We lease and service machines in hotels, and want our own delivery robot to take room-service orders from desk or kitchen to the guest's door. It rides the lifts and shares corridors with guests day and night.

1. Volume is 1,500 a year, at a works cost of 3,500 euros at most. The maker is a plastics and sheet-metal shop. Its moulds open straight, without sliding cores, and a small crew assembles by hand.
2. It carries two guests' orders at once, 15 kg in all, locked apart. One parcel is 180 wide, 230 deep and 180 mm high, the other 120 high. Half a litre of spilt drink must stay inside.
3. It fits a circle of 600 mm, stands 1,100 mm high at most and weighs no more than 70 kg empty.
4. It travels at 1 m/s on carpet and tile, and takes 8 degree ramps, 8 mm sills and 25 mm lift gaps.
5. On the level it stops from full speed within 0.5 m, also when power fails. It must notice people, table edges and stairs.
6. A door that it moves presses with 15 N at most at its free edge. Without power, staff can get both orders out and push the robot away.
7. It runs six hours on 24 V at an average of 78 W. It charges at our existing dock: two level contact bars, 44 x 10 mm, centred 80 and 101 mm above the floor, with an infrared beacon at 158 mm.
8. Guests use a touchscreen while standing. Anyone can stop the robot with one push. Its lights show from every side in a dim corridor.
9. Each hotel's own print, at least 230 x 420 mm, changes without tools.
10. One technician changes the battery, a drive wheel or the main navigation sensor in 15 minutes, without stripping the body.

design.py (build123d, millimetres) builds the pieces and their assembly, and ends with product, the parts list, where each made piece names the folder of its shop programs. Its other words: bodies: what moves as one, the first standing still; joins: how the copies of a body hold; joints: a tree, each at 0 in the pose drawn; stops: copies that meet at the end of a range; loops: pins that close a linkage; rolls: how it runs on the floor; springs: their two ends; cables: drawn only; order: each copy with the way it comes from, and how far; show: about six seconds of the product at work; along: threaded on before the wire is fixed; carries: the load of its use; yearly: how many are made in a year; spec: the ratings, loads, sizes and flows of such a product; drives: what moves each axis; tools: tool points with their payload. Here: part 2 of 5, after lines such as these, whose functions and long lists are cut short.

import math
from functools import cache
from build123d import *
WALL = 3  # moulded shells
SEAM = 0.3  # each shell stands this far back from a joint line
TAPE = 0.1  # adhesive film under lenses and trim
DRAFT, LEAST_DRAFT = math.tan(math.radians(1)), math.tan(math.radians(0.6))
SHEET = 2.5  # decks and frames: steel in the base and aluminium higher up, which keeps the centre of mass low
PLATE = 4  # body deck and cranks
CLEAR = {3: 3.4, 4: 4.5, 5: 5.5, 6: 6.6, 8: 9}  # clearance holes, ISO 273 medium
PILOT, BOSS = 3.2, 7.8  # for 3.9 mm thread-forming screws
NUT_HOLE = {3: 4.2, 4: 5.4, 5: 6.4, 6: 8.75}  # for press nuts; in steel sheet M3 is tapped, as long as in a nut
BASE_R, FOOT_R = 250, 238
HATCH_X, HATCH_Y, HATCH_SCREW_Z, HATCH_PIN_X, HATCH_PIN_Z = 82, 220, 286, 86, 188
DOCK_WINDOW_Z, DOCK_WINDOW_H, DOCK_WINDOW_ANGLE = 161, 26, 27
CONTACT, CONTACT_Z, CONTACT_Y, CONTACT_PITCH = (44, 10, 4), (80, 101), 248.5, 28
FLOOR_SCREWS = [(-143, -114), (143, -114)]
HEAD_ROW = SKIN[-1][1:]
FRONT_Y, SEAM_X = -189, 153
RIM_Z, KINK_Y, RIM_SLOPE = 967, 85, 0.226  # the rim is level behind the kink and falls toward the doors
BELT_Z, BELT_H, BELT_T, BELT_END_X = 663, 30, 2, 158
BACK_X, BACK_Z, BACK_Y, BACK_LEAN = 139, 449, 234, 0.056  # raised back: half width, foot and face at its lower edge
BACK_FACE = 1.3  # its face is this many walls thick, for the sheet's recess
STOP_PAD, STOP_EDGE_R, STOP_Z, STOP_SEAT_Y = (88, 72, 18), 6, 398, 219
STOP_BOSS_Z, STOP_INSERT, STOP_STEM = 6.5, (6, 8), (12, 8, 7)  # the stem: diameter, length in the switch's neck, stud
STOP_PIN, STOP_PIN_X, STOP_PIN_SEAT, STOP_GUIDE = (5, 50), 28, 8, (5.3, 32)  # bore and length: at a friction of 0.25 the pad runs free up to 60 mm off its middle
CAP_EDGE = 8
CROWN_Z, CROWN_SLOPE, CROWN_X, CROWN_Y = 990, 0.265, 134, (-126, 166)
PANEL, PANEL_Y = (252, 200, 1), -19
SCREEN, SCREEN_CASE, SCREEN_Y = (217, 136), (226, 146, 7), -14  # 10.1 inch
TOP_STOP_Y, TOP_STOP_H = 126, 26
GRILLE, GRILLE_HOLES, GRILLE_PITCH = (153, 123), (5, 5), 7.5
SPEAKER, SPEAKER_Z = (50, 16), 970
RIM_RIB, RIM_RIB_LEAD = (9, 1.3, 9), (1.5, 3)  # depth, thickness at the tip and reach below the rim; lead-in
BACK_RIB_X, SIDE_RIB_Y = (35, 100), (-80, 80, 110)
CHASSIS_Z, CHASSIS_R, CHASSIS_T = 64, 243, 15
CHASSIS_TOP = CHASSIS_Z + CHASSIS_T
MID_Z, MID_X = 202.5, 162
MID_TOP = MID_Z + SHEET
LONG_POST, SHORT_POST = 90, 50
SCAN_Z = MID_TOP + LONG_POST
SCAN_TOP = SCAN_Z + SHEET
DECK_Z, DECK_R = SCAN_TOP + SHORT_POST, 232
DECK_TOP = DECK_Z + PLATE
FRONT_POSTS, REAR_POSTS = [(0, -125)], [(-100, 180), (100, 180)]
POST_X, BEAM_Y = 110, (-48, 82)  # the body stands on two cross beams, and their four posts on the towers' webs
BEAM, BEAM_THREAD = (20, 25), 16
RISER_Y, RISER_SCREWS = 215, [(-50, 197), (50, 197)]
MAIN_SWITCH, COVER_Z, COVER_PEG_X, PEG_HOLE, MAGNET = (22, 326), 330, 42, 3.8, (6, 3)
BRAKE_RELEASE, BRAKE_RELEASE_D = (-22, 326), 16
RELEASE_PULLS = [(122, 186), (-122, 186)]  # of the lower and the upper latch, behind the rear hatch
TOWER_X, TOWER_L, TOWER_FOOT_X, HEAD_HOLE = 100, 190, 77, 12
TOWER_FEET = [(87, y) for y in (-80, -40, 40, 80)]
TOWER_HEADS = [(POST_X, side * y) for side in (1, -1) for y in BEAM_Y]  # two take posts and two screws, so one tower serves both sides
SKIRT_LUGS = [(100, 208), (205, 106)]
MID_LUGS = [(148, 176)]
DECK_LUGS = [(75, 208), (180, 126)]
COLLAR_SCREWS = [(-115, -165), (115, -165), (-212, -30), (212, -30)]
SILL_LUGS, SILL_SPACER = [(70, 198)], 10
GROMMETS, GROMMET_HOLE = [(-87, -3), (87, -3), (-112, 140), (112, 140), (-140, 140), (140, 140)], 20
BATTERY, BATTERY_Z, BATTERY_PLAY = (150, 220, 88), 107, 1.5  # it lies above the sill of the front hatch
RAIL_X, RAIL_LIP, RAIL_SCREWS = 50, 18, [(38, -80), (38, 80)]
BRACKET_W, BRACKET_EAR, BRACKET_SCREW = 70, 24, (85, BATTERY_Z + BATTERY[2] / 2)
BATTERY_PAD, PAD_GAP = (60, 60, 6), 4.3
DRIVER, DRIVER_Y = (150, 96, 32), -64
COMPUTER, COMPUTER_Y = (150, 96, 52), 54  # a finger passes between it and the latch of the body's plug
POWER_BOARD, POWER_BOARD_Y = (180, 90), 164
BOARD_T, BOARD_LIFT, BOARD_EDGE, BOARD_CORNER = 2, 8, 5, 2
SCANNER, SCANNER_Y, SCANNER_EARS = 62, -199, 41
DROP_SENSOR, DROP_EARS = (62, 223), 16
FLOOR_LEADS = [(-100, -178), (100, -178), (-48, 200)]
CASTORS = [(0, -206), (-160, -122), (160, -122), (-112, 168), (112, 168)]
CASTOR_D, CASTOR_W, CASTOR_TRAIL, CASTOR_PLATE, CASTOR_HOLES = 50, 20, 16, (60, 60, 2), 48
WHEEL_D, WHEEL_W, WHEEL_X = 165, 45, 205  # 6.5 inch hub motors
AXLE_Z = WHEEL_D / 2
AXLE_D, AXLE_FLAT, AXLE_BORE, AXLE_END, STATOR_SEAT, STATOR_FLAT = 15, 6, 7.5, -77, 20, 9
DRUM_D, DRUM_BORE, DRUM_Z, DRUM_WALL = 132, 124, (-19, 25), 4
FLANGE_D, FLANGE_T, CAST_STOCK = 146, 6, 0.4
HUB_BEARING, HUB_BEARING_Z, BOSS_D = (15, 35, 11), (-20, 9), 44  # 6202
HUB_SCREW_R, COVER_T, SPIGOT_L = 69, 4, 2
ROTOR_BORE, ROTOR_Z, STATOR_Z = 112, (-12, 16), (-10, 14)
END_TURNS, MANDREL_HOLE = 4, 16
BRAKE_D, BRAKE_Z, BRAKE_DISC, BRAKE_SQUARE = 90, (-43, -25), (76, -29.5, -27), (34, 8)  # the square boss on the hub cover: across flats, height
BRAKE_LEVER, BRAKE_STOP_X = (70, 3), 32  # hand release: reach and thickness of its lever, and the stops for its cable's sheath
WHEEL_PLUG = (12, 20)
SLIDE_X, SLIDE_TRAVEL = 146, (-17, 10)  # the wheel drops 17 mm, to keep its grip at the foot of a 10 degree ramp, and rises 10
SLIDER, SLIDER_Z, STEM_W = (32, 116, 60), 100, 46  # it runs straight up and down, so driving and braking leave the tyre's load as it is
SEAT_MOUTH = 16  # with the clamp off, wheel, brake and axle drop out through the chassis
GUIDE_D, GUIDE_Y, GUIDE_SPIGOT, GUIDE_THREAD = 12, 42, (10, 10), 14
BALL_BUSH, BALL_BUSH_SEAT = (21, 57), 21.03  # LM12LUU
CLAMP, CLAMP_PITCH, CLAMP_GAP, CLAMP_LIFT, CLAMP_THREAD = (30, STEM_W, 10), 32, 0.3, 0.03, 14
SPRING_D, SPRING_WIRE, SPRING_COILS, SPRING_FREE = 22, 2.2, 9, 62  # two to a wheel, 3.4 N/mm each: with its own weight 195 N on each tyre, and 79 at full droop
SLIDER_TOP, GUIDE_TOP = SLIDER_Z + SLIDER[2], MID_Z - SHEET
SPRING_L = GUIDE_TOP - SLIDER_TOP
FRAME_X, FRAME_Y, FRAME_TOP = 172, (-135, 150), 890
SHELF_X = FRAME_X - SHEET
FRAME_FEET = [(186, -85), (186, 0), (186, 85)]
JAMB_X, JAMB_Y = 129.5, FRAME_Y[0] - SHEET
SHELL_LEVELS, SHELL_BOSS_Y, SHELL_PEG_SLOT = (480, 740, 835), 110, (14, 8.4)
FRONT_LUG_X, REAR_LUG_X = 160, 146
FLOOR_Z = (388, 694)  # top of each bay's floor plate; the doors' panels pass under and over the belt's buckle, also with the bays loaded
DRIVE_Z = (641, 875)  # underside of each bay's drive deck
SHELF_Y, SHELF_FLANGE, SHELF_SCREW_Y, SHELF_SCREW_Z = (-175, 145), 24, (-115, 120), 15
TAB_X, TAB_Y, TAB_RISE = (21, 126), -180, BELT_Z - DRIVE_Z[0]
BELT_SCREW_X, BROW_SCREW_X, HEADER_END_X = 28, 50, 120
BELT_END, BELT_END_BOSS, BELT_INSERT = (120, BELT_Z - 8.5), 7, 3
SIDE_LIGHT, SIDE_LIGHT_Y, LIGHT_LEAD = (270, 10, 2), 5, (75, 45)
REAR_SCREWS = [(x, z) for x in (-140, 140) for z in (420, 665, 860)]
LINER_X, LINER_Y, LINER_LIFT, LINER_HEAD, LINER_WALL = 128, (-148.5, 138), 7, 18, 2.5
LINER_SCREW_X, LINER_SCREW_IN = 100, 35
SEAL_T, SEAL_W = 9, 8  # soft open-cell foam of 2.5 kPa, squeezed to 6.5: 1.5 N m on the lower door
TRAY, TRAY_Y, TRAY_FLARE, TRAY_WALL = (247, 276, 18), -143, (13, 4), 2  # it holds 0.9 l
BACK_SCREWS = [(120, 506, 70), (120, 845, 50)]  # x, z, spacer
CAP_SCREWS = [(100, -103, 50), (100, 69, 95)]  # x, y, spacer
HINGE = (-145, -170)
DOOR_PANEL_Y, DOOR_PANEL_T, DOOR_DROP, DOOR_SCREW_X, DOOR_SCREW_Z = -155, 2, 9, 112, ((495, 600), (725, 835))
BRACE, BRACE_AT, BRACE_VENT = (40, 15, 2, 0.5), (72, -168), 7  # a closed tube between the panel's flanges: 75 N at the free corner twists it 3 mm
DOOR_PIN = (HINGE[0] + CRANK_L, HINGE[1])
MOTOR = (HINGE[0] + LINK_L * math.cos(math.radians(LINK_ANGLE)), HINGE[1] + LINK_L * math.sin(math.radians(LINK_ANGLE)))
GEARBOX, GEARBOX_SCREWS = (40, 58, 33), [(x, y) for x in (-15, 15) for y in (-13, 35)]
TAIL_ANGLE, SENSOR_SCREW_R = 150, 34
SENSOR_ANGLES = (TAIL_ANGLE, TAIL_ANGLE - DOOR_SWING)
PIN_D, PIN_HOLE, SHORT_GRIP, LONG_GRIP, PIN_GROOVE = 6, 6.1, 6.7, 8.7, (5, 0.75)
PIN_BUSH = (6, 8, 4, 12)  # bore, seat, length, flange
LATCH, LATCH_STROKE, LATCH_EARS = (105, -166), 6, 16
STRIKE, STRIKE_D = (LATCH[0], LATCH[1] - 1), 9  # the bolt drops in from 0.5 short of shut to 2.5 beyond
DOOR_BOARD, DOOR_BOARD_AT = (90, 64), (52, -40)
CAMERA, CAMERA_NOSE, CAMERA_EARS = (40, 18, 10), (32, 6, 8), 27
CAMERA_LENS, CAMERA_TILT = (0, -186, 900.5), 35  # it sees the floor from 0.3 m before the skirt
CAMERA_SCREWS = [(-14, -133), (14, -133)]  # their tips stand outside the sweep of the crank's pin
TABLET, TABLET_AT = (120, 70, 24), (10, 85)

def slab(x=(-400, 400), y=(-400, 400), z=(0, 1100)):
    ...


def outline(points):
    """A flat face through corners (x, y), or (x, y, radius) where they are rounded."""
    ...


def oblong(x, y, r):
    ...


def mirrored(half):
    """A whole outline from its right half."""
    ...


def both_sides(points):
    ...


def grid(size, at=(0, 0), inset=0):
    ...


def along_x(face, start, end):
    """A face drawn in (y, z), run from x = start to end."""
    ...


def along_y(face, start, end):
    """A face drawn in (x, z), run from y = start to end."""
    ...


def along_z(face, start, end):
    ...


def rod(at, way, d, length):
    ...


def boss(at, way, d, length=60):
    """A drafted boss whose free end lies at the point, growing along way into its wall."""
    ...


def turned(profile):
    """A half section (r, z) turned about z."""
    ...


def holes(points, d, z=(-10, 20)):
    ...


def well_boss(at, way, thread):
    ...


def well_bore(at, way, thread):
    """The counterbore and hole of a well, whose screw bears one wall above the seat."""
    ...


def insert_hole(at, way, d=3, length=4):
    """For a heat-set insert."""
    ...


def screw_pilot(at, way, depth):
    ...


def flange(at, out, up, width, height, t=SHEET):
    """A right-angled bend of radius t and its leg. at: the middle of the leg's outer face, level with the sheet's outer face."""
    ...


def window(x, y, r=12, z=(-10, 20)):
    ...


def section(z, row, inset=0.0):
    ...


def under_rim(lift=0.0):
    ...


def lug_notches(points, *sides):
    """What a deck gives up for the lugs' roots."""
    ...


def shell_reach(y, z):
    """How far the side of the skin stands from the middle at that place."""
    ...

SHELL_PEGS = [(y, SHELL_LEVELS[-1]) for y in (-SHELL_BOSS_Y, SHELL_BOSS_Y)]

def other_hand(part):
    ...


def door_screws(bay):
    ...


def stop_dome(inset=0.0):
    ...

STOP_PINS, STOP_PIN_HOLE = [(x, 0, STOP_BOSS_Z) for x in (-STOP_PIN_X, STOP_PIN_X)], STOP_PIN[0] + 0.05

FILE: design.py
def stop_moulding():
    up, seat, reach = (0, 0, 1), (0, 0, STOP_BOSS_Z), STOP_PAD[2] - STOP_BOSS_Z - 1
    with BuildPart() as pad:
        add(stop_dome())
        add(stop_dome(2.5), mode=Mode.SUBTRACT)
        add([boss(seat, up, 2 * STOP_INSERT[0] + 1, reach), *[boss(at, up, 2 * STOP_PIN[0] - 1, reach) for at in STOP_PINS]])
        add([insert_hole(seat, up, *STOP_INSERT), *[Solid.make_cone(2.3, 2.1, STOP_PIN_SEAT, Plane(at)) for at in STOP_PINS]], mode=Mode.SUBTRACT)  # cored for the drill
    return pad.part


def make_stop_pad():
    """A push latches its switch, and only a pull by its sides frees it. It is screwed onto the stem and runs on two pins."""
    with BuildPart() as pad:
        add(stop_moulding())
        add([rod(at, (0, 0, 1), STOP_PIN_HOLE, STOP_PIN_SEAT) for at in STOP_PINS], mode=Mode.SUBTRACT)
    return pad.part


# ================================================================ top
def crown_plane(y):
    return Plane((0, y, CROWN_Z + (y - KINK_Y) * CROWN_SLOPE), (1, 0, 0), (0, -CROWN_SLOPE, 1))


def roof(inset=0.0):
    """The low hipped roof: a frustum on the falling rim, cut by one on the level rim."""
    def frustum(rim_slope, crown_slope, crown_y):
        def ring(x, y, r, z, slope):
            stretch = math.hypot(1, slope)
            return Plane((0, KINK_Y, z - inset), (1, 0, 0), (0, -slope, 1)) * oblong((-x, x), [(v - KINK_Y) * stretch for v in y], r).outer_wire()

        spread = 10
        eaves = ring(HEAD_ROW[0] + spread, (-HEAD_ROW[1] - spread, HEAD_ROW[2] + spread), 70, RIM_Z + CAP_EDGE - 2.2, rim_slope)
        return Solid.make_loft([Pos(Z=-150) * eaves, eaves, ring(CROWN_X, crown_y, 24, CROWN_Z, crown_slope)], ruled=True)

    return frustum(RIM_SLOPE, CROWN_SLOPE, (CROWN_Y[0], CROWN_Y[1] + 10)) & frustum(0, 0, (CROWN_Y[0] - 10, CROWN_Y[1])) & slab(z=(895, 1100))


def cap_body(inset=0.0):
    return Solid.make_loft([section(890, HEAD_ROW, inset - 1.2), section(1000, HEAD_ROW, inset + 0.3)], ruled=True) & roof(inset)


CAP_WELLS = [((x, y, DRIVE_Z[1] + SHEET + spacer), (0, 0, 1), 4) for x, y, spacer in both_sides(CAP_SCREWS)]
SPEAKERS = both_sides([GRILLE])


LEDGE_X, LEDGE_L, LEDGE_DEPTH = 105, 100, PANEL[2] + SCREEN_CASE[2] + SEAM


def beside_screen(profile):
    """A section (x, height over the crown) run along both sides of the screen."""
    reach = slab(y=(SCREEN_Y - LEDGE_L / 2, SCREEN_Y + LEDGE_L / 2))
    return [(crown_plane(SCREEN_Y) * along_y(outline([(side * x, h) for x, h in profile]), -LEDGE_L, LEDGE_L)) & reach for side in (-1, 1)]


def screen_ledges():
    """They take a push on the screen."""
    edge, under = SCREEN_CASE[0] / 2 + 1, -LEDGE_DEPTH - 2.5
    return beside_screen([(edge, -2), (edge, -WALL), (edge - 0.2, -LEDGE_DEPTH), (LEDGE_X, -LEDGE_DEPTH), (LEDGE_X, under), (edge + 1.8, under), (edge + 2.1, -2)])


def rim_ribs():
    """They reach down behind the top edges of the back panel and the side shells, where hands push the robot."""
    (depth, t, reach), (lead, rise), top = RIM_RIB, RIM_RIB_LEAD, 2 * CAP_EDGE
    side = outline([(-depth + 0.5, -reach), (-lead, -reach), (-reach * DRAFT, rise - reach), (0, 1), (WALL, 1), (WALL + 0.5, top), (-depth, top)])
    rib = along_y(side, -t, t) & along_x(outline(mirrored([(t / 2, -reach), (t / 2 + (reach + top) * LEAST_DRAFT, top)])), -depth, depth)
    back = BACK_Y - (RIM_Z - BACK_Z) * BACK_LEAN - BACK_FACE * WALL - SEAM
    places = [Pos(hand * x, back, RIM_Z) * Rot(Z=90) for hand in (-1, 1) for x in BACK_RIB_X]
    for y in SIDE_RIB_Y:
        z = RIM_Z - max(KINK_Y - y, 0) * RIM_SLOPE
        places += [Pos(hand * (shell_reach(y, z) - WALL - SEAM), y, z) * Rot(Z=90 - 90 * hand) for hand in (-1, 1)]
    inside = cap_body(WALL / 2)
    return [place * rib & inside for place in places]


def make_top_cap():
    bore = SPEAKER[0] / 2 - 1.5
    seats = [boss((x, y, SPEAKER_Z), (0, 0, 1), SPEAKER[0] + 2).cut(Solid.make_cone(bore, bore - 0.7, 40, Plane((x, y, SPEAKER_Z - 1)))) for x, y in SPEAKERS]
    with BuildPart() as cap:
        add(cap_body().cut(under_rim(SEAM)))
        add(cap_body(WALL).cut(*seats, *[well_boss(*w) for w in CAP_WELLS]), mode=Mode.SUBTRACT)
        with BuildSketch(crown_plane(PANEL_Y).offset(-PANEL[2] - TAPE)):
            RectangleRounded(PANEL[0] + 1, PANEL[1] + 1, 14.5)
        extrude(amount=5, dir=(0, 0, 1), mode=Mode.SUBTRACT)
        with BuildSketch(crown_plane(SCREEN_Y)):
            RectangleRounded(SCREEN_CASE[0] + 2, SCREEN_CASE[1] + 4, 2)
        extrude(amount=6, dir=(0, 0, 1), both=True, mode=Mode.SUBTRACT)
        add(screen_ledges() + rim_ribs())
        add([b for w in CAP_WELLS for b in well_bore(*w)], mode=Mode.SUBTRACT)
        add(holes([(0, TOP_STOP_Y)], 22.3, (CROWN_Z - 10, CROWN_Z + 10)), mode=Mode.SUBTRACT)  # for the top stop button
        grille = GridLocations(GRILLE_PITCH, GRILLE_PITCH, *GRILLE_HOLES).local_locations
        add(holes([(x + at.position.X, y + at.position.Y) for x, y in SPEAKERS for at in grille], 2.5, (SPEAKER_Z, 1000)), mode=Mode.SUBTRACT)
    return cap.part


def make_top_panel():
    with BuildPart() as panel:
        with BuildSketch():
            RectangleRounded(*PANEL[:2], 14)
            with Locations((0, (SCREEN_Y - PANEL_Y) * math.hypot(1, CROWN_SLOPE))):
                RectangleRounded(SCREEN[0] + 0.6, SCREEN[1] + 0.6, 1, mode=Mode.SUBTRACT)
        extrude(amount=PANEL[2])
    return panel.part


# ================================================================ chassis
CASTOR_SCREWS = [p for at in CASTORS for p in grid((CASTOR_HOLES, CASTOR_HOLES), at)]
GUIDES = both_sides([(SLIDE_X, -GUIDE_Y), (SLIDE_X, GUIDE_Y)])
DROP_SENSORS = both_sides([(DROP_SENSOR[0], -DROP_SENSOR[1]), DROP_SENSOR])
DROP_SCREWS = [(x + side * DROP_EARS, y) for x, y in DROP_SENSORS for side in (-1, 1)]
BRACKET_Y = BATTERY[1] / 2 + PAD_GAP
CASE_SCREWS = [p for size, y in ((DRIVER, DRIVER_Y), (COMPUTER, COMPUTER_Y)) for p in grid((size[0] + 14, size[1] - 24), (0, y))]
POWER_SCREWS = grid(POWER_BOARD, (0, POWER_BOARD_Y), BOARD_EDGE)
SCANNER_SCREWS = [(-SCANNER_EARS, SCANNER_Y + 8), (SCANNER_EARS, SCANNER_Y + 8)]
IMU_EARS, DOCK_EARS = 20, 30
IMU_SCREWS = [(-IMU_EARS, 0), (IMU_EARS, 0)]
RISER_HEADS = [(x * 0.7, y) for x, y in RISER_SCREWS]
TOWER_POSTS, TOWER_SCREWS = both_sides(TOWER_HEADS[:2]), both_sides(TOWER_HEADS[2:])
DECK_POSTS, BODY_POSTS = FRONT_POSTS + REAR_POSTS, FRONT_POSTS + TOWER_POSTS


def lug_screws(points, *sides):
    return [(x, side * y) for side in sides for x, y in both_sides(points)]


def make_chassis():
    with BuildPart() as plate:
        Cylinder(CHASSIS_R, CHASSIS_T, align=(Align.CENTER, Align.CENTER, Align.MIN))
        well = [(82, 16, 8), (124, 16, 3), (124, 27, 4), (159, 27, 3), (159, 50, 6), (177, 50, 3), (177, 90, 6), (260, 90)]  # for lead, slider, brake and wheel
        well += [(x, -y, *r) for x, y, *r in well[::-1]]
        add([along_z(outline([(side * p[0], *p[1:]) for p in well]), -1, CHASSIS_T + 1) for side in (-1, 1)], mode=Mode.SUBTRACT)
        add(window((-24, 24), (222, 260), 8), mode=Mode.SUBTRACT)  # for the lower charge contact's screws and lead
        add(holes(CASTOR_SCREWS, 6) + holes(both_sides(TOWER_FEET + RAIL_SCREWS), 5) + holes(lug_screws(SKIRT_LUGS, -1, 1), 4), mode=Mode.SUBTRACT)
        add(holes(GUIDES, GUIDE_SPIGOT[0] + 0.03), mode=Mode.SUBTRACT)  # reamed: they set the wheels' toe
        add(holes(DROP_SENSORS, 9) + holes(DROP_SCREWS, 4) + holes(FLOOR_LEADS, LEAD_HOLE), mode=Mode.SUBTRACT)
    return plate.part


def make_tower():
    height, inner, ear_z = MID_Z - CHASSIS_TOP, TOWER_X - SHEET, BRACKET_SCREW[1] - CHASSIS_TOP
    with BuildPart() as tower:
        add(slab((TOWER_FOOT_X, inner - SHEET), (-TOWER_L / 2, TOWER_L / 2), (0, SHEET)))
        add(flange((TOWER_X, 0, 0), (1, 0, 0), (0, 0, 1), TOWER_L, height / 2))
        add(flange((inner, 0, height), (-1, 0, 0), (0, 0, -1), TOWER_L, height / 2))
        add(slab((TOWER_X + SHEET, MID_X), (-TOWER_L / 2, TOWER_L / 2), (height - SHEET, height)))
        add(slab((inner, TOWER_X), (2 * SHEET - BRACKET_Y, BRACKET_Y - 2 * SHEET), (ear_z - BRACKET_EAR / 2, ear_z + BRACKET_EAR / 2)))
        add([flange((TOWER_X, side * BRACKET_Y, ear_z), (0, side, 0), (-1, 0, 0), BRACKET_EAR, TOWER_X - TOWER_FOOT_X) for side in (-1, 1)])  # for the battery's brackets
        add(rod((BRACKET_SCREW[0], -150, ear_z), (0, 1, 0), NUT_HOLE[4], 300), mode=Mode.SUBTRACT)
        add(along_x(oblong((-24, 24), (-20, 60), 10), 0, TOWER_X + 1), mode=Mode.SUBTRACT)  # way of the wheel's lead
        add(holes(TOWER_FEET, CLEAR[5]), mode=Mode.SUBTRACT)
        top = (height - 10, height + 1)
        add(holes(TOWER_HEADS, NUT_HOLE[6], top) + holes(GUIDES[2:], CLEAR[6], top), mode=Mode.SUBTRACT)
    return tower.part


def make_battery_rail():
    """The pack slides on its shelf, inside its lip."""
    t, foot, shelf_z, lip = SHEET, RAIL_SCREWS[0][0] - 10, BATTERY_Z - CHASSIS_TOP, BATTERY[0] / 2 + BATTERY_PLAY
    under = [(foot, 0), (RAIL_X + t, 0, 2 * t), (RAIL_X + t, shelf_z - t, t), (lip + t, shelf_z - t, 2 * t), (lip + t, shelf_z + RAIL_LIP)]
    over = [(foot, t), (RAIL_X, t, t), (RAIL_X, shelf_z, 2 * t), (lip, shelf_z, t), (lip, shelf_z + RAIL_LIP)]
    with BuildPart() as rail:
        add(along_y(outline(under + over[::-1]), -BATTERY[1] / 2, BATTERY[1] / 2))
        add(holes(RAIL_SCREWS, CLEAR[5]), mode=Mode.SUBTRACT)
    return rail.part


def make_battery_bracket():
    """One at each end of the pack; with the front one off, the pack slides out through the hatch."""
    (x, z), half, top = BRACKET_SCREW, BRACKET_W / 2, BATTERY_Z + BATTERY[2] + 1 + SHEET
    ear = [(half, z - BRACKET_EAR / 2, 4), (x + 6, z - BRACKET_EAR / 2, 4), (x + 6, z + BRACKET_EAR / 2, 4), (half, z + BRACKET_EAR / 2, 4)]
    with BuildPart() as bracket:
        add(along_y(outline(mirrored([(half, z - BATTERY_PAD[1] / 2 - 2, 4), *ear, (half, top - 2 * SHEET)])), BRACKET_Y, BRACKET_Y + SHEET))
        add(flange((0, BRACKET_Y + SHEET, top), (0, 1, 0), (0, 0, -1), BRACKET_W, 2 * SHEET + 1))
        add(slab((-half, half), (BRACKET_Y - 22, BRACKET_Y - SHEET), (top - SHEET, top)))
        add([rod((side * x, BRACKET_Y - 1, z), (0, 1, 0), CLEAR[4], 5) for side in (-1, 1)], mode=Mode.SUBTRACT)
    return bracket.part


def make_middle_deck():
    edge, lip = HATCH_Y - 2 * SHEET, HATCH_X + 13
    with BuildPart() as deck:
        extrude(outline(mirrored([(lip + 8, -edge, 4), (MID_X, -178, 8), (MID_X, 178, 8), (lip + 8, edge, 4)])), SHEET)
        add(flange((0, HATCH_Y, SHEET), (0, 1, 0), (0, 0, -1), 2 * DOCK_EARS + 16, MID_TOP - DOCK_WINDOW_Z + 14))
        add([flange((x, side * HATCH_Y, SHEET), (0, side, 0), (0, 0, -1), 16, 28) for x in (-HATCH_PIN_X, HATCH_PIN_X) for side in (-1, 1)])  # the pack passes between them
        add([rod((x, -250, HATCH_PIN_Z - MID_Z), (0, 1, 0), PEG_HOLE, 500) for x in (-HATCH_PIN_X, HATCH_PIN_X)], mode=Mode.SUBTRACT)
        add([rod((x, 210, DOCK_WINDOW_Z - MID_Z - 3), (0, 1, 0), 3, 20) for x in (-DOCK_EARS, DOCK_EARS)], mode=Mode.SUBTRACT)
        add([window((-100, 100), (-200, -142)), *lug_notches(MID_LUGS, -1)], mode=Mode.SUBTRACT)
        add(holes(DECK_POSTS + both_sides(TOWER_HEADS), CLEAR[6]) + holes(GUIDES, HEAD_HOLE) + holes(GROMMETS, GROMMET_HOLE), mode=Mode.SUBTRACT)
        add(holes(CASE_SCREWS + lug_screws(MID_LUGS, -1), NUT_HOLE[4]) + holes(POWER_SCREWS, 3), mode=Mode.SUBTRACT)
    return deck.part


def make_scanner_deck():
    edge, tab = HATCH_Y - 2 * SHEET, 26
    with BuildPart() as deck:
        Cylinder(FOOT_R, SHEET, align=(Align.CENTER, Align.CENTER, Align.MIN))
        add(slab(y=(-edge, edge), z=(0, SHEET)), mode=Mode.INTERSECT)
        add([flange((x, side * HATCH_Y, SHEET), (0, side, 0), (0, 0, -1), tab, 20) for x in (-HATCH_X, HATCH_X) for side in (-1, 1)])
        add([rod((x, -250, HATCH_SCREW_Z - SCAN_Z), (0, 1, 0), NUT_HOLE[4], 500) for x in (-HATCH_X, HATCH_X)], mode=Mode.SUBTRACT)
        add(window((-SCANNER / 2 - 1, SCANNER / 2 + 1), (-250, SCANNER_Y + SCANNER / 2 + 1), 3), mode=Mode.SUBTRACT)
        add([window((-94, 94), (-95, -30)), window((-94, 94), (30, 170))], mode=Mode.SUBTRACT)
        add(holes(DECK_POSTS + TOWER_POSTS + RELEASE_PULLS, CLEAR[6]) + holes(RISER_SCREWS, CLEAR[5]), mode=Mode.SUBTRACT)
        add(holes(SCANNER_SCREWS + FLOOR_SCREWS, NUT_HOLE[4]) + holes(IMU_SCREWS, NUT_HOLE[3]), mode=Mode.SUBTRACT)
    return deck.part


def make_riser():
    width, front = 130, RISER_Y - 28
    with BuildPart() as riser:
        for z, up in ((0, 1), (SHORT_POST, -1)):
            add(flange((0, RISER_Y, z), (0, 1, 0), (0, 0, up), width, SHORT_POST / 2))
            add(slab((-width / 2, width / 2), (front, RISER_Y - 2 * SHEET), sorted((z, z + up * SHEET))))
        add(holes(RISER_SCREWS, NUT_HOLE[5]) + holes(RISER_HEADS, NUT_HOLE[5], (30, 60)), mode=Mode.SUBTRACT)
        add([rod((x, 205, COVER_Z - SCAN_TOP), (0, 1, 0), PEG_HOLE, 20) for x in (-COVER_PEG_X, COVER_PEG_X)], mode=Mode.SUBTRACT)
        x, z = MAIN_SWITCH[0], MAIN_SWITCH[1] - SCAN_TOP
        add(slab((x - 9.6, x + 9.6), (205, 225), (z - 6.45, z + 6.45)), mode=Mode.SUBTRACT)  # 19.2 x 12.9 cut-out of a rocker switch
        add(rod((BRAKE_RELEASE[0], 205, BRAKE_RELEASE[1] - SCAN_TOP), (0, 1, 0), BRAKE_RELEASE_D + 0.3, 20), mode=Mode.SUBTRACT)  # 16 mm panel hole, IEC 60947-5-1
    return riser.part


def make_body_deck():
    with BuildPart() as deck:
        Cylinder(DECK_R, PLATE, align=(Align.CENTER, Align.CENTER, Align.MIN))
        add([window((-94, 94), (-105, 72), 25), window((-120, 120), (98, 178), 25), *lug_notches(DECK_LUGS, 1)], mode=Mode.SUBTRACT)
        add(holes(BODY_POSTS, CLEAR[6]) + holes(RISER_HEADS, CLEAR[5]) + holes(both_sides(FRAME_FEET), 4), mode=Mode.SUBTRACT)
        add(holes(COLLAR_SCREWS + lug_screws(DECK_LUGS, 1) + lug_screws(SILL_LUGS, -1), 4), mode=Mode.SUBTRACT)
    return deck.part


def make_cross_beam():
    """It lies on the body deck over two posts, and the side frames are screwed to its ends."""
    with BuildPart() as beam:
        Box(2 * SHELF_X, *BEAM, align=(Align.CENTER, Align.CENTER, Align.MIN))
        add(holes([(-POST_X, 0), (POST_X, 0)], CLEAR[6], (0, BEAM[1])), mode=Mode.SUBTRACT)
        add([rod((side * SHELF_X, 0, BEAM[1] / 2), (-side, 0, 0), 6, BEAM_THREAD) for side in (-1, 1)], mode=Mode.SUBTRACT)
    return beam.part


def make_charge_contact():
    with BuildPart() as contact:
        Box(*CONTACT, align=(Align.CENTER, Align.CENTER, Align.MIN))
        with GridLocations(CONTACT_PITCH, 0, 2, 1):
            Hole(1.5)
    return contact.part


# ================================================================ wheels and suspension
HUB_SCREWS = [(HUB_SCREW_R * math.cos(k * math.pi / 3), HUB_SCREW_R * math.sin(k * math.pi / 3)) for k in range(6)]
SHOULDERS = (HUB_BEARING_Z[0] + HUB_BEARING[2], HUB_BEARING_Z[1])
FLAT_END = BRAKE_Z[0] + 10  # the brake stops on this step, and the slider on the brake
LEAD_HOLE_Z, LEAD_HOLE, STATOR_FIT, BEARING_FIT = -4.5, 7, 0.04, -0.02  # the outer rings turn and are pressed; the inner ones slide on
LEAD_SLEEVE = (LEAD_HOLE + 0.4, 5.5, 9)  # fitted, its bore is 4.9: the three phases need 3.9, the six signal cores 2.7
FLOOR_SLEEVE = (*LEAD_SLEEVE[:2], CHASSIS_T + 3)


JOURNAL_R, SHANK_R, STATOR_R = (AXLE_D + BEARING_FIT) / 2, AXLE_D / 2 - 0.03, (STATOR_SEAT + STATOR_FIT) / 2
AXLE_TIP, JOURNAL_Z = HUB_BEARING_Z[1] + HUB_BEARING[2], HUB_BEARING_Z[0] - 1


def axle_ends(stock=0.0):
    """The axle's outline (r, z) from each end to the stator's seat; stock stays on the journals and the seat for grinding."""
    r, seat = JOURNAL_R + stock, STATOR_R + stock
    return ([(SHANK_R - 0.5, AXLE_END), (SHANK_R, AXLE_END + 0.5), (SHANK_R, JOURNAL_Z - 1), (r, JOURNAL_Z), (r, SHOULDERS[0]), (seat, SHOULDERS[0])],
            [(JOURNAL_R - 0.5, AXLE_TIP), (r, AXLE_TIP - 0.5 - stock), (r, SHOULDERS[1]), (STATOR_R - 0.5, SHOULDERS[1]), (seat, SHOULDERS[1] - 0.5 - stock)])


def make_axle():
    inboard, outboard = axle_ends()
    with BuildPart() as axle:
        add(turned([(AXLE_BORE / 2, AXLE_END), *inboard, *outboard[::-1], (AXLE_BORE / 2, AXLE_TIP)]))
        add(slab((-10, 10), (AXLE_FLAT, 10), (AXLE_END - 1, FLAT_END)), mode=Mode.SUBTRACT)
        add(slab((-10, 10), (STATOR_FLAT, 11), (0, AXLE_TIP)), mode=Mode.SUBTRACT)  # carries the stator's torque, and stops it
        add(rod((0, -STATOR_SEAT, LEAD_HOLE_Z), (0, 1, 0), LEAD_HOLE, 2 * STATOR_SEAT), mode=Mode.SUBTRACT)  # the phases leave the bore on one side, the signal cores on the other
    return axle.part


DRUM_FLOOR, FLANGE_Z, BEARING_R = DRUM_Z[1] - DRUM_WALL, DRUM_Z[0] + FLANGE_T, (HUB_BEARING[1] - 0.02) / 2
DRUM_MOUTH, DRUM_LEDGE = HUB_BEARING_Z[1] + 1, HUB_BEARING_Z[1] + HUB_BEARING[2] + 0.2  # the cover's screws don't load the bearings
COVER_BACK, COVER_MOUTH, COVER_LEDGE, SPIGOT_R = DRUM_Z[0] - COVER_T, SHOULDERS[0] - 1, HUB_BEARING_Z[0], DRUM_BORE / 2 - 0.03
TYRE_Z = (DRUM_Z[0] - 3, DRUM_Z[0] - 3 + WHEEL_W)

# the faces that are turned after casting, as (r, z) from their open end
ROTOR_SEAT = [(DRUM_BORE / 2 + 0.4, DRUM_Z[0]), (DRUM_BORE / 2, DRUM_Z[0] + 0.4), (DRUM_BORE / 2, ROTOR_Z[1]), (DRUM_BORE / 2 - 2, ROTOR_Z[1])]
DRUM_SEAT = [(BEARING_R + 0.5, DRUM_MOUTH), (BEARING_R, DRUM_MOUTH + 0.5), (BEARING_R, DRUM_LEDGE), (BEARING_R - 3, DRUM_LEDGE)]
COVER_SEAT = [(BEARING_R + 0.5, COVER_MOUTH), (BEARING_R, COVER_MOUTH - 0.5), (BEARING_R, COVER_LEDGE), (BEARING_R - 5.5, COVER_LEDGE)]
SPIGOT = [(SPIGOT_R - 0.5, DRUM_Z[0] + SPIGOT_L), (SPIGOT_R, DRUM_Z[0] + SPIGOT_L - 0.5), (SPIGOT_R, DRUM_Z[0]), (FLANGE_D / 2 + 3, DRUM_Z[0])]


def drum_outside(z):
    """The drum's radius, with its draft."""
    return DRUM_D / 2 - (z - FLANGE_Z) * DRAFT


def drum_casting():
    rim, bore, seat, hub = DRUM_Z[0] - CAST_STOCK, DRUM_BORE / 2 - CAST_STOCK, BEARING_R - CAST_STOCK, BOSS_D / 2
    rib = along_y(outline([(20, DRUM_FLOOR + 1), (20, 16), (24, 16), (33, DRUM_FLOOR + 1)]), -3, 3) & along_x(outline([(-1.2, 15), (1.2, 15), (1.7, 23), (-1.7, 23)]), 0, 50)
    with BuildPart() as casting:
        add(turned([(MANDREL_HOLE / 2, DRUM_Z[1]), (drum_outside(DRUM_Z[1]), DRUM_Z[1], 4), (DRUM_D / 2, FLANGE_Z, 0.8), (FLANGE_D / 2 - 0.2, FLANGE_Z), (FLANGE_D / 2, rim),
                    (bore, rim), (bore - 0.8, DRUM_FLOOR, 1.5), (hub + 0.5, DRUM_FLOOR, 1.5), (hub, DRUM_MOUTH), (seat, DRUM_MOUTH), (seat - 0.4, DRUM_LEDGE - CAST_STOCK),
                    (seat - 1.8, DRUM_LEDGE - CAST_STOCK), (seat - 1.9, DRUM_FLOOR), (MANDREL_HOLE / 2 - 0.1, DRUM_FLOOR)]))
        with PolarLocations(0, 6):
            add(rib)
    return casting.part


def make_hub_drum():
    """A mandrel in the axle's bore passes its centre hole and bearing, and leads the magnets over the stator."""
    with BuildPart() as hub:
        add(drum_casting())
        add(turned([*ROTOR_SEAT, (ROTOR_SEAT[-1][0], -30), (80, -30), (80, DRUM_Z[0])]), mode=Mode.SUBTRACT)
        add(turned([*DRUM_SEAT, (DRUM_SEAT[-1][0], 0), (DRUM_SEAT[0][0], 0)]), mode=Mode.SUBTRACT)
        add(holes(HUB_SCREWS, 4, (DRUM_Z[0] - 1, FLANGE_Z + 1)), mode=Mode.SUBTRACT)
    return hub.part


def cover_casting():
    face, seat, hub, spigot = DRUM_Z[0], BEARING_R - CAST_STOCK, BOSS_D / 2, SPIGOT_R + CAST_STOCK
    with BuildPart() as casting:
        with BuildSketch(Plane.XY.offset(COVER_BACK)):
            RectangleRounded(BRAKE_SQUARE[0], BRAKE_SQUARE[0], 6)
        extrude(amount=-BRAKE_SQUARE[1], taper=1)  # carries the brake's disc
        add(Solid.make_cone(13.2, 13.4, BRAKE_SQUARE[1], Plane((0, 0, COVER_BACK), z_dir=(0, 0, -1))), mode=Mode.SUBTRACT)
        add(turned([(13.2, COVER_BACK), (FLANGE_D / 2 - 0.2, COVER_BACK), (FLANGE_D / 2, face + CAST_STOCK), (spigot, face + CAST_STOCK), (spigot - 0.1, face + SPIGOT_L),
                    (spigot - 3.4, face + SPIGOT_L), (spigot - 3.6, face, 0.8), (hub + 0.4, face, 1.5), (hub, COVER_MOUTH), (seat, COVER_MOUTH),
                    (seat - 0.4, COVER_LEDGE + CAST_STOCK, 0.8), (13, COVER_LEDGE + CAST_STOCK)]))
        fillet([edge for edge in casting.edges().filter_by_position(Axis.Z, COVER_BACK, COVER_BACK) if 15 < Vector(edge.center().X, edge.center().Y).length < 25], 0.8)
    return casting.part


def make_hub_cover():
    with BuildPart() as cover:
        add(cover_casting())
        add(turned([*SPIGOT, (SPIGOT[-1][0], 0), (SPIGOT[0][0], 0)]), mode=Mode.SUBTRACT)
        add(turned([*COVER_SEAT, (COVER_SEAT[-1][0], 0), (COVER_SEAT[0][0], 0)]), mode=Mode.SUBTRACT)
        add(holes(HUB_SCREWS, CLEAR[4], (-30, 0)), mode=Mode.SUBTRACT)
    return cover.part


def make_tyre():
    (low, high), recess, step = TYRE_Z, FLANGE_D / 2 + 0.3, FLANGE_Z + 1
    with BuildPart() as tyre:
        add(turned([(recess, low), (WHEEL_D / 2, low, 6), (WHEEL_D / 2, high, 6), (drum_outside(high) + 0.05, high), (drum_outside(step) + 0.05, step), (recess, step)]))
    return tyre.part

def make_rotor():
    """Thirty magnets on a steel ring."""
    with BuildPart() as rotor:
        with BuildSketch(Plane.XY.offset(ROTOR_Z[0])):
            Circle(DRUM_BORE / 2 - 0.03)
            Circle(ROTOR_BORE / 2, mode=Mode.SUBTRACT)
            with PolarLocations(ROTOR_BORE / 2, 30):
                Rectangle(6, 1.2, mode=Mode.SUBTRACT)
        extrude(amount=ROTOR_Z[1] - ROTOR_Z[0])
    return rotor.part


def make_stator():
    """Twenty-seven teeth on a disc-shaped hub."""
    outer = ROTOR_BORE / 2 - 0.5
    with BuildPart() as stator:
        with BuildSketch(Plane.XY.offset(STATOR_Z[0])):
            Circle(outer)
            Circle(30, mode=Mode.SUBTRACT)
            with PolarLocations(outer, 27):
                Rectangle(7, 2, mode=Mode.SUBTRACT)
        extrude(amount=STATOR_Z[1] - STATOR_Z[0])
        add(turned([(STATOR_SEAT / 2, 0), (31, 0), (31, 5), (15, 5), (15, SHOULDERS[1] - 1), (STATOR_SEAT / 2, SHOULDERS[1] - 1)]))
        add(slab((-6, 6), (STATOR_FLAT + 0.05, 12), (0, SHOULDERS[1] - 1)))
    return stator.part


def make_winding():
    """The end turns on one face of the stack."""
    with BuildPart() as winding:
        with BuildSketch(Plane.XY.offset(STATOR_Z[0])):
            with PolarLocations(43.5, 27):
                RectangleRounded(17, 7.4, 2)
            Circle(37)
            Circle(33, mode=Mode.SUBTRACT)
        extrude(amount=-END_TURNS)
    return winding.part


def make_rotor_sensor():
    with BuildPart() as board:
        with BuildSketch(Plane.XY.offset(STATOR_Z[0] - END_TURNS)):
            Circle(53)
            Circle(32, mode=Mode.SUBTRACT)
            Rectangle(120, 60, align=(Align.CENTER, Align.MIN), mode=Mode.INTERSECT)
        extrude(amount=-BOARD_T)
    return board.part


def make_bearing_inner():
    with BuildPart() as ring:
        add(turned([(HUB_BEARING[0] / 2, 0, 0.6), (10.7, 0), (10.7, HUB_BEARING[2]), (HUB_BEARING[0] / 2, HUB_BEARING[2], 0.6)]))
    return ring.part


def make_bearing_outer():
    with BuildPart() as ring:
        r, width = HUB_BEARING[1] / 2, HUB_BEARING[2]
        add(turned([(10.75, 0.3), (14.3, 0.3), (14.3, 0), (r, 0, 0.6), (r, width, 0.6), (14.3, width), (14.3, width - 0.3), (10.75, width - 0.3)]))
    return ring.part


def make_hub_plug():
    r = MANDREL_HOLE / 2
    with BuildPart() as plug:
        add(turned([(0, 1), (r + 2, 1), (r + 2, 0), (r, 0), (r - 0.08, -3.5), (r - 1.2, -3.5), (r - 1.2, 0), (0, 0)]))
    return plug.part


def make_brake_body():
    """Coil, sprung armature and end plate; its bore has the axle's flat. A cable swings its lever either way to free the disc; that travel is left out."""
    (back, front), (d, low, high), r = BRAKE_Z, BRAKE_DISC, BRAKE_D / 2
    with BuildPart() as brake:
        add(turned([(AXLE_D / 2, back), (r, back, 1), (r, front), (25, front), (25, high + 0.15), (d / 2 + 1, high + 0.15), (d / 2 + 1, low - 0.15),
                    (25, low - 0.15), (25, FLAT_END), (AXLE_D / 2, FLAT_END)]))
        add(slab((-6, 6), (AXLE_FLAT + 0.03, 9), (back, FLAT_END)))
        reach, t = BRAKE_LEVER
        add(window((-5, 5), (-reach - 6, 6 - r), 4, (back + 2, back + 2 + t)))
        add([along_x(oblong((-reach - 6, -22), (back + 0.5, back + 10), 2), x - t / 2, x + t / 2) for x in (-BRAKE_STOP_X, BRAKE_STOP_X)])
        add([rod((x - t, -reach, back + 4.5), (1, 0, 0), 4.2, 2 * t) for x in (-BRAKE_STOP_X, BRAKE_STOP_X)], mode=Mode.SUBTRACT)
    return brake.part


def make_wheel_plug():
    """The motor's lead ends in it; its rubber tail is pushed into the axle's bore."""
    (d, length), tail = WHEEL_PLUG, AXLE_BORE / 2 + 0.2
    with BuildPart() as plug:
        add(turned([(3, 10), (tail - 0.4, 10), (tail, 9), (tail, 0), (d / 2, 0), (d / 2, 3 - length), (4.5, -length), (3, -length)]))
    return plug.part


def make_brake_disc():
    d, low, high = BRAKE_DISC
    with BuildPart() as lining:
        with BuildSketch(Plane.XY.offset(low)):
            Circle(d / 2)
            RectangleRounded(BRAKE_SQUARE[0], BRAKE_SQUARE[0], 5.5, mode=Mode.SUBTRACT)
        extrude(amount=high - low)
    return lining.part


WINGS, STEM_END, STEM_R = (SLIDER_Z - AXLE_Z, SLIDER_TOP - AXLE_Z), CLAMP_GAP - AXLE_FLAT, 7.5
BUSH_SEATS, CLAMP_SCREWS, SLIDER_HOLE = [(0, -GUIDE_Y), (0, GUIDE_Y)], [(0, -CLAMP_PITCH / 2), (0, CLAMP_PITCH / 2)], GUIDE_D + 2
SLIDER_OUTLINE = mirrored([(STEM_W / 2, STEM_END), (STEM_W / 2, WINGS[0], STEM_R), (SLIDER[1] / 2, WINGS[0]), (SLIDER[1] / 2, WINGS[1])])


def lead_in(at, way, d):
    return Solid.make_cone(d / 2 + 0.5, d / 2, 0.5, Plane(at, z_dir=way))


def make_slider():
    """The axle lies in its half-round seat, square to the two bushes; the seat is open below. The origin lies on the axle."""
    half, (low, high) = SLIDER[0] / 2, WINGS
    with BuildPart() as slider:
        add(along_x(outline(SLIDER_OUTLINE), -half, half))
        add([rod((-half, 0, -CLAMP_LIFT), (1, 0, 0), AXLE_D, 2 * half), lead_in((half, 0, -CLAMP_LIFT), (-1, 0, 0), AXLE_D)], mode=Mode.SUBTRACT)
        add(along_x(outline(mirrored([(SEAT_MOUTH / 2, STEM_END), (AXLE_D / 2, -CLAMP_LIFT)])), -half, half), mode=Mode.SUBTRACT)
        add(holes(BUSH_SEATS, BALL_BUSH_SEAT, (low - 1, low + BALL_BUSH[1])) + holes(BUSH_SEATS, SLIDER_HOLE, (low, high)), mode=Mode.SUBTRACT)
        add([lead_in((x, y, low), (0, 0, 1), BALL_BUSH_SEAT) for x, y in BUSH_SEATS], mode=Mode.SUBTRACT)
        add(holes(CLAMP_SCREWS, 6, (STEM_END, STEM_END + CLAMP_THREAD)), mode=Mode.SUBTRACT)
    return slider.part


def make_axle_clamp():
    """Its two screws draw it against the axle's flat, and the axle into its seat."""
    with BuildPart() as clamp:
        Box(*CLAMP, align=(Align.CENTER, Align.CENTER, Align.MIN))
        add(holes(CLAMP_SCREWS, CLEAR[6], (0, CLAMP[2])), mode=Mode.SUBTRACT)
    return clamp.part


GUIDE_L = GUIDE_TOP - CHASSIS_TOP
GUIDE_FOOT = [(GUIDE_SPIGOT[0] / 2 - 0.5, -GUIDE_SPIGOT[1]), (GUIDE_SPIGOT[0] / 2, 0.5 - GUIDE_SPIGOT[1]), (GUIDE_SPIGOT[0] / 2, 0), (GUIDE_D / 2, 0)]
GUIDE_HEAD = [(GUIDE_D / 2 - 0.5, GUIDE_L), (GUIDE_D / 2, GUIDE_L - 0.5)]


def make_guide_post():
    """Its spigot stands in the chassis, and its top carries the tower's flange."""
    low = -GUIDE_SPIGOT[1]
    with BuildPart() as guide:
        add(turned([(0, low), *GUIDE_FOOT, *GUIDE_HEAD[::-1], (0, GUIDE_L)]))
        add(holes([(0, 0)], 6, (low, low + GUIDE_THREAD)) + holes([(0, 0)], 6, (GUIDE_L - GUIDE_THREAD, GUIDE_L)), mode=Mode.SUBTRACT)
    return guide.part


def make_ball_bush():
    (d, length), bore = BALL_BUSH, GUIDE_D / 2 + 0.02
    with BuildPart() as sleeve:
        add(turned([(bore, 0), (d / 2, 0, 0.4), (d / 2, length, 0.4), (bore, length)]))
    return sleeve.part


def tube(outer, inner, length):
    with BuildPart() as piece:
        with BuildSketch():
            Circle(outer / 2)
            Circle(inner / 2, mode=Mode.SUBTRACT)
        extrude(amount=length)
    return piece.part


def make_wheel_spring():
    """The room that the coils take when fitted."""
    return tube(SPRING_D, SPRING_D - 2 * SPRING_WIRE, SPRING_L)


def make_castor_plate():
    with BuildPart() as plate:
        with BuildSketch():
            RectangleRounded(*CASTOR_PLATE[:2], 5)
            with GridLocations(CASTOR_HOLES, CASTOR_HOLES, 2, 2):
                Circle(3.1, mode=Mode.SUBTRACT)
        extrude(amount=-CASTOR_PLATE[2])
        add(turned([(0, -2), (14.4, -2), (18.4, -5.6), (4, -5.6), (4, -12.2), (5.8, -12.2), (3.6, -14), (0, -14)]))  # upper race and king pin
    return plate.part


def make_castor_fork():
    crown, axle, half = -10, CASTOR_D / 2 - CHASSIS_Z, 14.5
    with BuildPart() as fork:
        add(along_x(outline([(-half, -70), (-half, crown, 5), (half, crown, 5), (half, -70), (half - 2, -70), (half - 2, crown - 2, 3), (2 - half, crown - 2, 3), (2 - half, -70)]), -50, 50))
        add(along_y(outline([(-20, crown), (20, crown), (20, crown - 8), (5 - CASTOR_TRAIL, axle - 10, 7), (-CASTOR_TRAIL - 11, axle - 10, 7), (-20, crown - 8)]), -20, 20), mode=Mode.INTERSECT)
        add(turned([(0, crown), (20, crown), (18.4, crown + 4), (0, crown + 4)]))  # lower race
        add(rod((0, 0, -20), (0, 0, 1), 8.2, 20), mode=Mode.SUBTRACT)
        add(rod((-CASTOR_TRAIL, -half, axle), (0, 1, 0), 6, 2 * half))
        add([Solid.make_cone(7, 5, 3, Plane((-CASTOR_TRAIL, side * half, axle), z_dir=(0, side, 0))) for side in (-1, 1)])  # the axle's heads
    return fork.part


def make_castor_wheel():
    r, half = CASTOR_D / 2, CASTOR_W / 2
    with BuildPart() as wheel:
        add(turned([(3.1, -12.3), (7.4, -12.3), (7.4, -4), (17, -4), (17, -half), (r, -half, 3.2), (r, half, 3.2), (17, half), (17, 4), (7.4, 4), (7.4, 12.3), (3.1, 12.3)]))
    return wheel.part


# ================================================================ body frame and bays
SHELF_SCREW_LEVELS = [z - SHEET + SHELF_SCREW_Z for z in FLOOR_Z] + [z + SHEET - SHELF_SCREW_Z for z in DRIVE_Z]
SHELF_SCREWS = [(y, z) for y in SHELF_SCREW_Y for z in SHELF_SCREW_LEVELS]
FRONT_LUGS, REAR_LUGS = (both_sides([(x, z) for z in SHELL_LEVELS]) for x in (FRONT_LUG_X, REAR_LUG_X))
MOTOR_SCREWS = [(MOTOR[0] + x, MOTOR[1] + y) for x, y in GEARBOX_SCREWS]
LATCH_SCREWS = [(LATCH[0] - LATCH_EARS, LATCH[1]), (LATCH[0] + LATCH_EARS, LATCH[1])]
SENSOR_SCREWS = [(MOTOR[0] + SENSOR_SCREW_R * math.cos(math.radians(a)), MOTOR[1] + SENSOR_SCREW_R * math.sin(math.radians(a))) for a in SENSOR_ANGLES]
DOOR_BOARD_SCREWS = grid(DOOR_BOARD, DOOR_BOARD_AT, BOARD_EDGE)
TABLET_SCREWS = [(TABLET_AT[0] + side * (TABLET[0] / 2 + 7), TABLET_AT[1]) for side in (-1, 1)]


@cache
def make_right_frame():
    """Its front flange is the jamb, which closes the gap beside the liners."""
    (front, back), height = FRAME_Y, FRAME_TOP - DECK_TOP
    foot, (slot, peg_d) = 2 * FRAME_FEET[-1][1] + 30, SHELL_PEG_SLOT
    with BuildPart() as frame:
        add(slab((SHELF_X, FRAME_X), (front + SHEET, back - 2 * SHEET), (2 * SHEET, height)))
        add(flange((SHELF_X, 0, 0), (-1, 0, 0), (0, 0, 1), foot, 2 * SHEET + 1))
        add(slab((FRAME_X + SHEET, FRAME_X + 23), (-foot / 2, foot / 2), (0, SHEET)))
        add(flange((FRAME_X, back, (height + 40) / 2), (0, 1, 0), (-1, 0, 0), height - 40, 40))
        add(flange((FRAME_X, JAMB_Y, (height + 30) / 2), (0, -1, 0), (-1, 0, 0), height - 30, FRAME_X - JAMB_X))
        for low, high in ((425, 615), (715, 865)):
            add(along_x(oblong((-90, 92), (low - DECK_TOP, high - DECK_TOP), 14), 160, 180), mode=Mode.SUBTRACT)
        with BuildSketch(Plane.YZ.offset(SHELF_X)):
            with Locations(*[(y, z - DECK_TOP) for y, z in SHELL_PEGS]):
                RectangleRounded(slot, peg_d, 2)
            with Locations((LIGHT_LEAD[1], BELT_Z - DECK_TOP)):
                Circle(LEAD_HOLE / 2)
        extrude(amount=SHEET, mode=Mode.SUBTRACT)
        add([rod((160, y, z - DECK_TOP), (1, 0, 0), CLEAR[4], 20) for y, z in SHELF_SCREWS], mode=Mode.SUBTRACT)
        add([rod((160, y, BEAM[1] / 2), (1, 0, 0), CLEAR[6], 20) for y in BEAM_Y], mode=Mode.SUBTRACT)
        add([rod((x, 140, z - DECK_TOP), (0, 1, 0), NUT_HOLE[4], 20) for x, z in REAR_SCREWS + REAR_LUGS if x > 0], mode=Mode.SUBTRACT)
        add([rod((FRONT_LUG_X, JAMB_Y, z - DECK_TOP), (0, 1, 0), NUT_HOLE[4], SHEET) for z in SHELL_LEVELS], mode=Mode.SUBTRACT)
        add(holes(FRAME_FEET, CLEAR[4]), mode=Mode.SUBTRACT)
    return frame.part


def make_left_frame():
    return other_hand(make_right_frame())


def shelf(up):
    """A plate between the side frames with the hinge's ear, its flanges turned up (1) or down (-1)."""
    (front, back), edge, (x, y) = SHELF_Y, SHELF_X - 2 * SHEET, HINGE
    side_y, jamb = (FRAME_Y[0] + 6, back - 6), JAMB_X - 1.5
    plan = [(x - 7, y - 7, 6.9), (x + 12, y - 7), (x + 18, front), (jamb, front), (jamb, side_y[0] - 3, 2), (edge, side_y[0] - 3), (edge, back, 3), (-edge, back, 3),
            (-edge, side_y[0] - 3), (x + 23, side_y[0] - 3, 6), (x + 23, y + 14, 6), (x + 7, y + 7), (x - 7, y + 7, 6.9)]
    base = 0 if up > 0 else SHEET
    with BuildPart() as plate:
        extrude(outline(plan), SHEET)
        add([flange((side * SHELF_X, sum(side_y) / 2, base), (side, 0, 0), (0, 0, up), side_y[1] - side_y[0], SHELF_FLANGE) for side in (-1, 1)])
        add([rod((-200, y, base + up * SHELF_SCREW_Z), (1, 0, 0), NUT_HOLE[4], 400) for y in SHELF_SCREW_Y], mode=Mode.SUBTRACT)
    return plate.part


def make_bay_floor():
    with BuildPart() as floor:
        add(shelf(1))
        add([window((-102, 102), (-120, 10), 12), window((-130, 130), (35, 118), 20)], mode=Mode.SUBTRACT)  # the way to the drive deck below
        add(holes([HINGE], PIN_BUSH[1]), mode=Mode.SUBTRACT)
    return floor.part


def make_drive_deck():
    """Its two front tabs carry the light rail and the front belt, or the header."""
    middle, width = sum(TAB_X) / 2, TAB_X[1] - TAB_X[0]
    with BuildPart() as deck:
        add(shelf(-1))
        add([flange((x, TAB_Y, 0), (0, -1, 0), (0, 0, 1), width, TAB_RISE + 7) for x in (-middle, middle)])
        tab_holes = [(BELT_SCREW_X, 0, NUT_HOLE[3]), (BROW_SCREW_X, 0, NUT_HOLE[3]), (LIGHT_LEAD[0], 0, LEAD_HOLE), (HEADER_END_X, 0, CLEAR[3]), (BELT_END[0], BELT_END[1] - BELT_Z, CLEAR[3])]
        add([rod((x, TAB_Y - 1, TAB_RISE + z), (0, 1, 0), d, 6) for x, z, d in both_sides(tab_holes)], mode=Mode.SUBTRACT)
        add([window((-148, -112), (-60, 120)), window((115, 148), (-85, 120)), window((-60, 85), (12, 40)), window((-10, 80), (-122, -90))], mode=Mode.SUBTRACT)
        add(holes([HINGE], CLEAR[6]) + holes([MOTOR], 14) + holes([LATCH], 8.5) + holes(MOTOR_SCREWS, CLEAR[4]), mode=Mode.SUBTRACT)
        add(holes(LATCH_SCREWS + SENSOR_SCREWS + DOOR_BOARD_SCREWS + CAMERA_SCREWS + TABLET_SCREWS, NUT_HOLE[3]) + holes(both_sides(CAP_SCREWS), CLEAR[4]), mode=Mode.SUBTRACT)
    return deck.part


def camera_plane():
    """The camera's back, with z along its view."""
    lens = Plane(CAMERA_LENS, (1, 0, 0), Vector(0, -1, 0).rotate(Axis.X, CAMERA_TILT))
    return lens.shift_origin(lens.from_local_coords((0, (CAMERA_NOSE[1] - CAMERA[1]) / 2, 0))).offset(-CAMERA[2] - CAMERA_NOSE[2])


def make_camera_bracket():
    seat, foot, half = camera_plane(), DRIVE_Z[1] + SHEET, CAMERA_EARS + 7

    def side(inset, r):
        top = seat.from_local_coords((0, 8, -inset))
        knee = top.Y + (top.Z - foot - inset) * math.tan(math.radians(CAMERA_TILT))
        return [(top.Y, top.Z), (knee, foot + inset, r), (CAMERA_SCREWS[0][1] + 7, foot + inset)]

    with BuildPart() as bracket:
        add(along_x(outline(side(0, 2 * SHEET) + side(SHEET, SHEET)[::-1]), -half, half))
        add([seat * hole for hole in holes([(-CAMERA_EARS, 0), (CAMERA_EARS, 0)], 3, (-3, 1)) + [window((-7, 7), (-7, 3), 2, (-3, 1))]], mode=Mode.SUBTRACT)
        add(holes(CAMERA_SCREWS, CLEAR[3], (foot - 1, foot + 3)), mode=Mode.SUBTRACT)
    return bracket.part


def liner_height(bay):
    return DRIVE_Z[bay] - LINER_HEAD - FLOOR_Z[bay] - LINER_LIFT


def liner_screws(bay):
    middle = FLOOR_Z[bay] + LINER_LIFT + liner_height(bay) / 2
    return grid((2 * LINER_SCREW_X, liner_height(bay) - 2 * LINER_SCREW_IN), (0, middle))


def make_rear_frame():
    """Drawn flat, with the robot's height along y."""
    half = SEAM_X - 4
    with BuildPart() as frame:
        extrude(oblong((-half, half), (REAR_SCREWS[0][1] - 14, REAR_SCREWS[2][1] + 14), 6), SHEET)
        add([window((-82, 82), span, 14) for span in ((445, 600), (632, 696), (728, 845))], mode=Mode.SUBTRACT)
        add([window((x - 11, x + 11), (z - 12, z + 12), 2) for x, z in REAR_LUGS], mode=Mode.SUBTRACT)
        add(holes(REAR_SCREWS + liner_screws(0) + liner_screws(1), CLEAR[4]) + holes(both_sides(BACK_SCREWS), NUT_HOLE[4]), mode=Mode.SUBTRACT)
    return frame.part


def tub(bay, inset=0.0):
    """A liner's outer body, or what lies inset inside it; the origin lies on its floor plate."""
    def ring(y):
        less = inset + (y - LINER_Y[0]) * DRAFT
        return Plane.XZ.offset(-y) * oblong((-LINER_X + less, LINER_X - less), (LINER_LIFT + less, LINER_LIFT + liner_height(bay) - less), 16 - less).outer_wire()

    body = Solid.make_loft([ring(LINER_Y[0] - 20), ring(LINER_Y[1] - inset)], ruled=True)
    return body.fillet(6 - inset, body.edges().group_by(Axis.Y)[-1])


def liner_sprue(bay):
    return (0, FRAME_Y[1], LINER_LIFT + liner_height(bay) / 2)


def liner(bay):
    screws = [(x, FRAME_Y[1], z - FLOOR_Z[bay]) for x, z in liner_screws(bay)]
    with BuildPart() as box:
        add(tub(bay) & slab(y=(LINER_Y[0], 400)))
        add([boss(at, (0, -1, 0), BOSS, FRAME_Y[1] - LINER_Y[1] + 1) for at in screws])
        add(slab((16 - LINER_X, LINER_X - 16), (LINER_Y[0], LINER_Y[0] + LINER_WALL), (0, LINER_LIFT + 1)))  # the lip that it stands on
        add(boss(liner_sprue(bay), (0, -1, 0), 5, FRAME_Y[1] - LINER_Y[1] + 1))
        add(tub(bay, LINER_WALL), mode=Mode.SUBTRACT)
        add([screw_pilot(at, (0, -1, 0), 12) for at in screws], mode=Mode.SUBTRACT)
    return box.part


def make_lower_liner():
    return liner(0)


def make_upper_liner():
    return liner(1)


def dish(inset=0.0):
    """A drip tray's outer body, or what lies inset inside it; it narrows to the back as the liner does."""
    width, length, height = TRAY

    def ring(z):
        side, end = (inset * math.hypot(1, flare / height) + flare * (1 - z / height) for flare in TRAY_FLARE)
        return Pos(Z=z) * outline(mirrored([(width / 2 - side, end, 14 - inset), (width / 2 - side - length * DRAFT, length - end, 14 - inset)])).outer_wire()

    body = Solid.make_loft([ring(inset), ring(height)], ruled=True)
    return body.fillet(5 - inset, body.edges().group_by(Axis.Z)[0])


def make_drip_tray():
    """It keeps a spill in the bay, and lifts out through the door to be washed."""
    with BuildPart() as tray:
        add(dish())
        add(dish(TRAY_WALL), mode=Mode.SUBTRACT)
    return tray.part


def seal(bay):
    with BuildPart() as foam:
        with BuildSketch():
            width, height = 2 * LINER_X + 4, liner_height(bay) + 4
            RectangleRounded(width, height, 18)
            RectangleRounded(width - 2 * SEAL_W, height - 2 * SEAL_W, 18 - SEAL_W, mode=Mode.SUBTRACT)
        extrude(amount=SEAL_T)
    return foam.part


def make_lower_seal():
    return seal(0)


def make_upper_seal():
    return seal(1)


def panel_height(bay):
    return DRIVE_Z[bay] - DOOR_DROP - FLOOR_Z[bay] - 1


def door_panel(bay):
    """The inner face of a door. Its flanges are hinge arms, lever and strike; the origin lies level with its underside."""
    t, height, (x, y) = DOOR_PANEL_T, panel_height(bay), HINGE
    left, right, root = x - 7, 148, DOOR_PANEL_Y - 2 * t
    plan = outline([(left, root), (left, y - 7, 6.9), (x + 14, y - 7), (x + 24, y - 9), (124, y - 9, 10), (right, y - 2, 3), (right, root)])
    with BuildPart() as panel:
        for z, up in ((0, 1), (height, -1)):
            add(flange(((left + right) / 2, DOOR_PANEL_Y, z), (0, 1, 0), (0, 0, up), right - left, height / 2, t))
            add(along_z(plan, z, z + up * t))
        top = (height - 5, height + 1)
        add(holes([HINGE], PIN_HOLE, (-1, 5)) + holes([HINGE], PIN_BUSH[1], top), mode=Mode.SUBTRACT)
        add(holes([DOOR_PIN], PIN_HOLE, top) + holes([STRIKE], STRIKE_D, top) + holes([BRACE_AT], BRACE_VENT, (-1, height + 1)), mode=Mode.SUBTRACT)
        add([rod((sx, DOOR_PANEL_Y + 1, z - FLOOR_Z[bay] - 1), (0, -1, 0), CLEAR[4], 4) for sx, z in door_screws(bay)], mode=Mode.SUBTRACT)
    return panel.part


def make_lower_panel():
    return door_panel(0)


def make_upper_panel():
    return door_panel(1)


def brace(bay):
    width, depth, wall, corner = BRACE
    with BuildPart() as box:
        with BuildSketch():
            RectangleRounded(width, depth, corner)
            Rectangle(width - 2 * wall, depth - 2 * wall, mode=Mode.SUBTRACT)
        extrude(amount=panel_height(bay) - 2 * DOOR_PANEL_T)
    return box.part


def make_lower_brace():
    return brace(0)


def make_upper_brace():
    return brace(1)
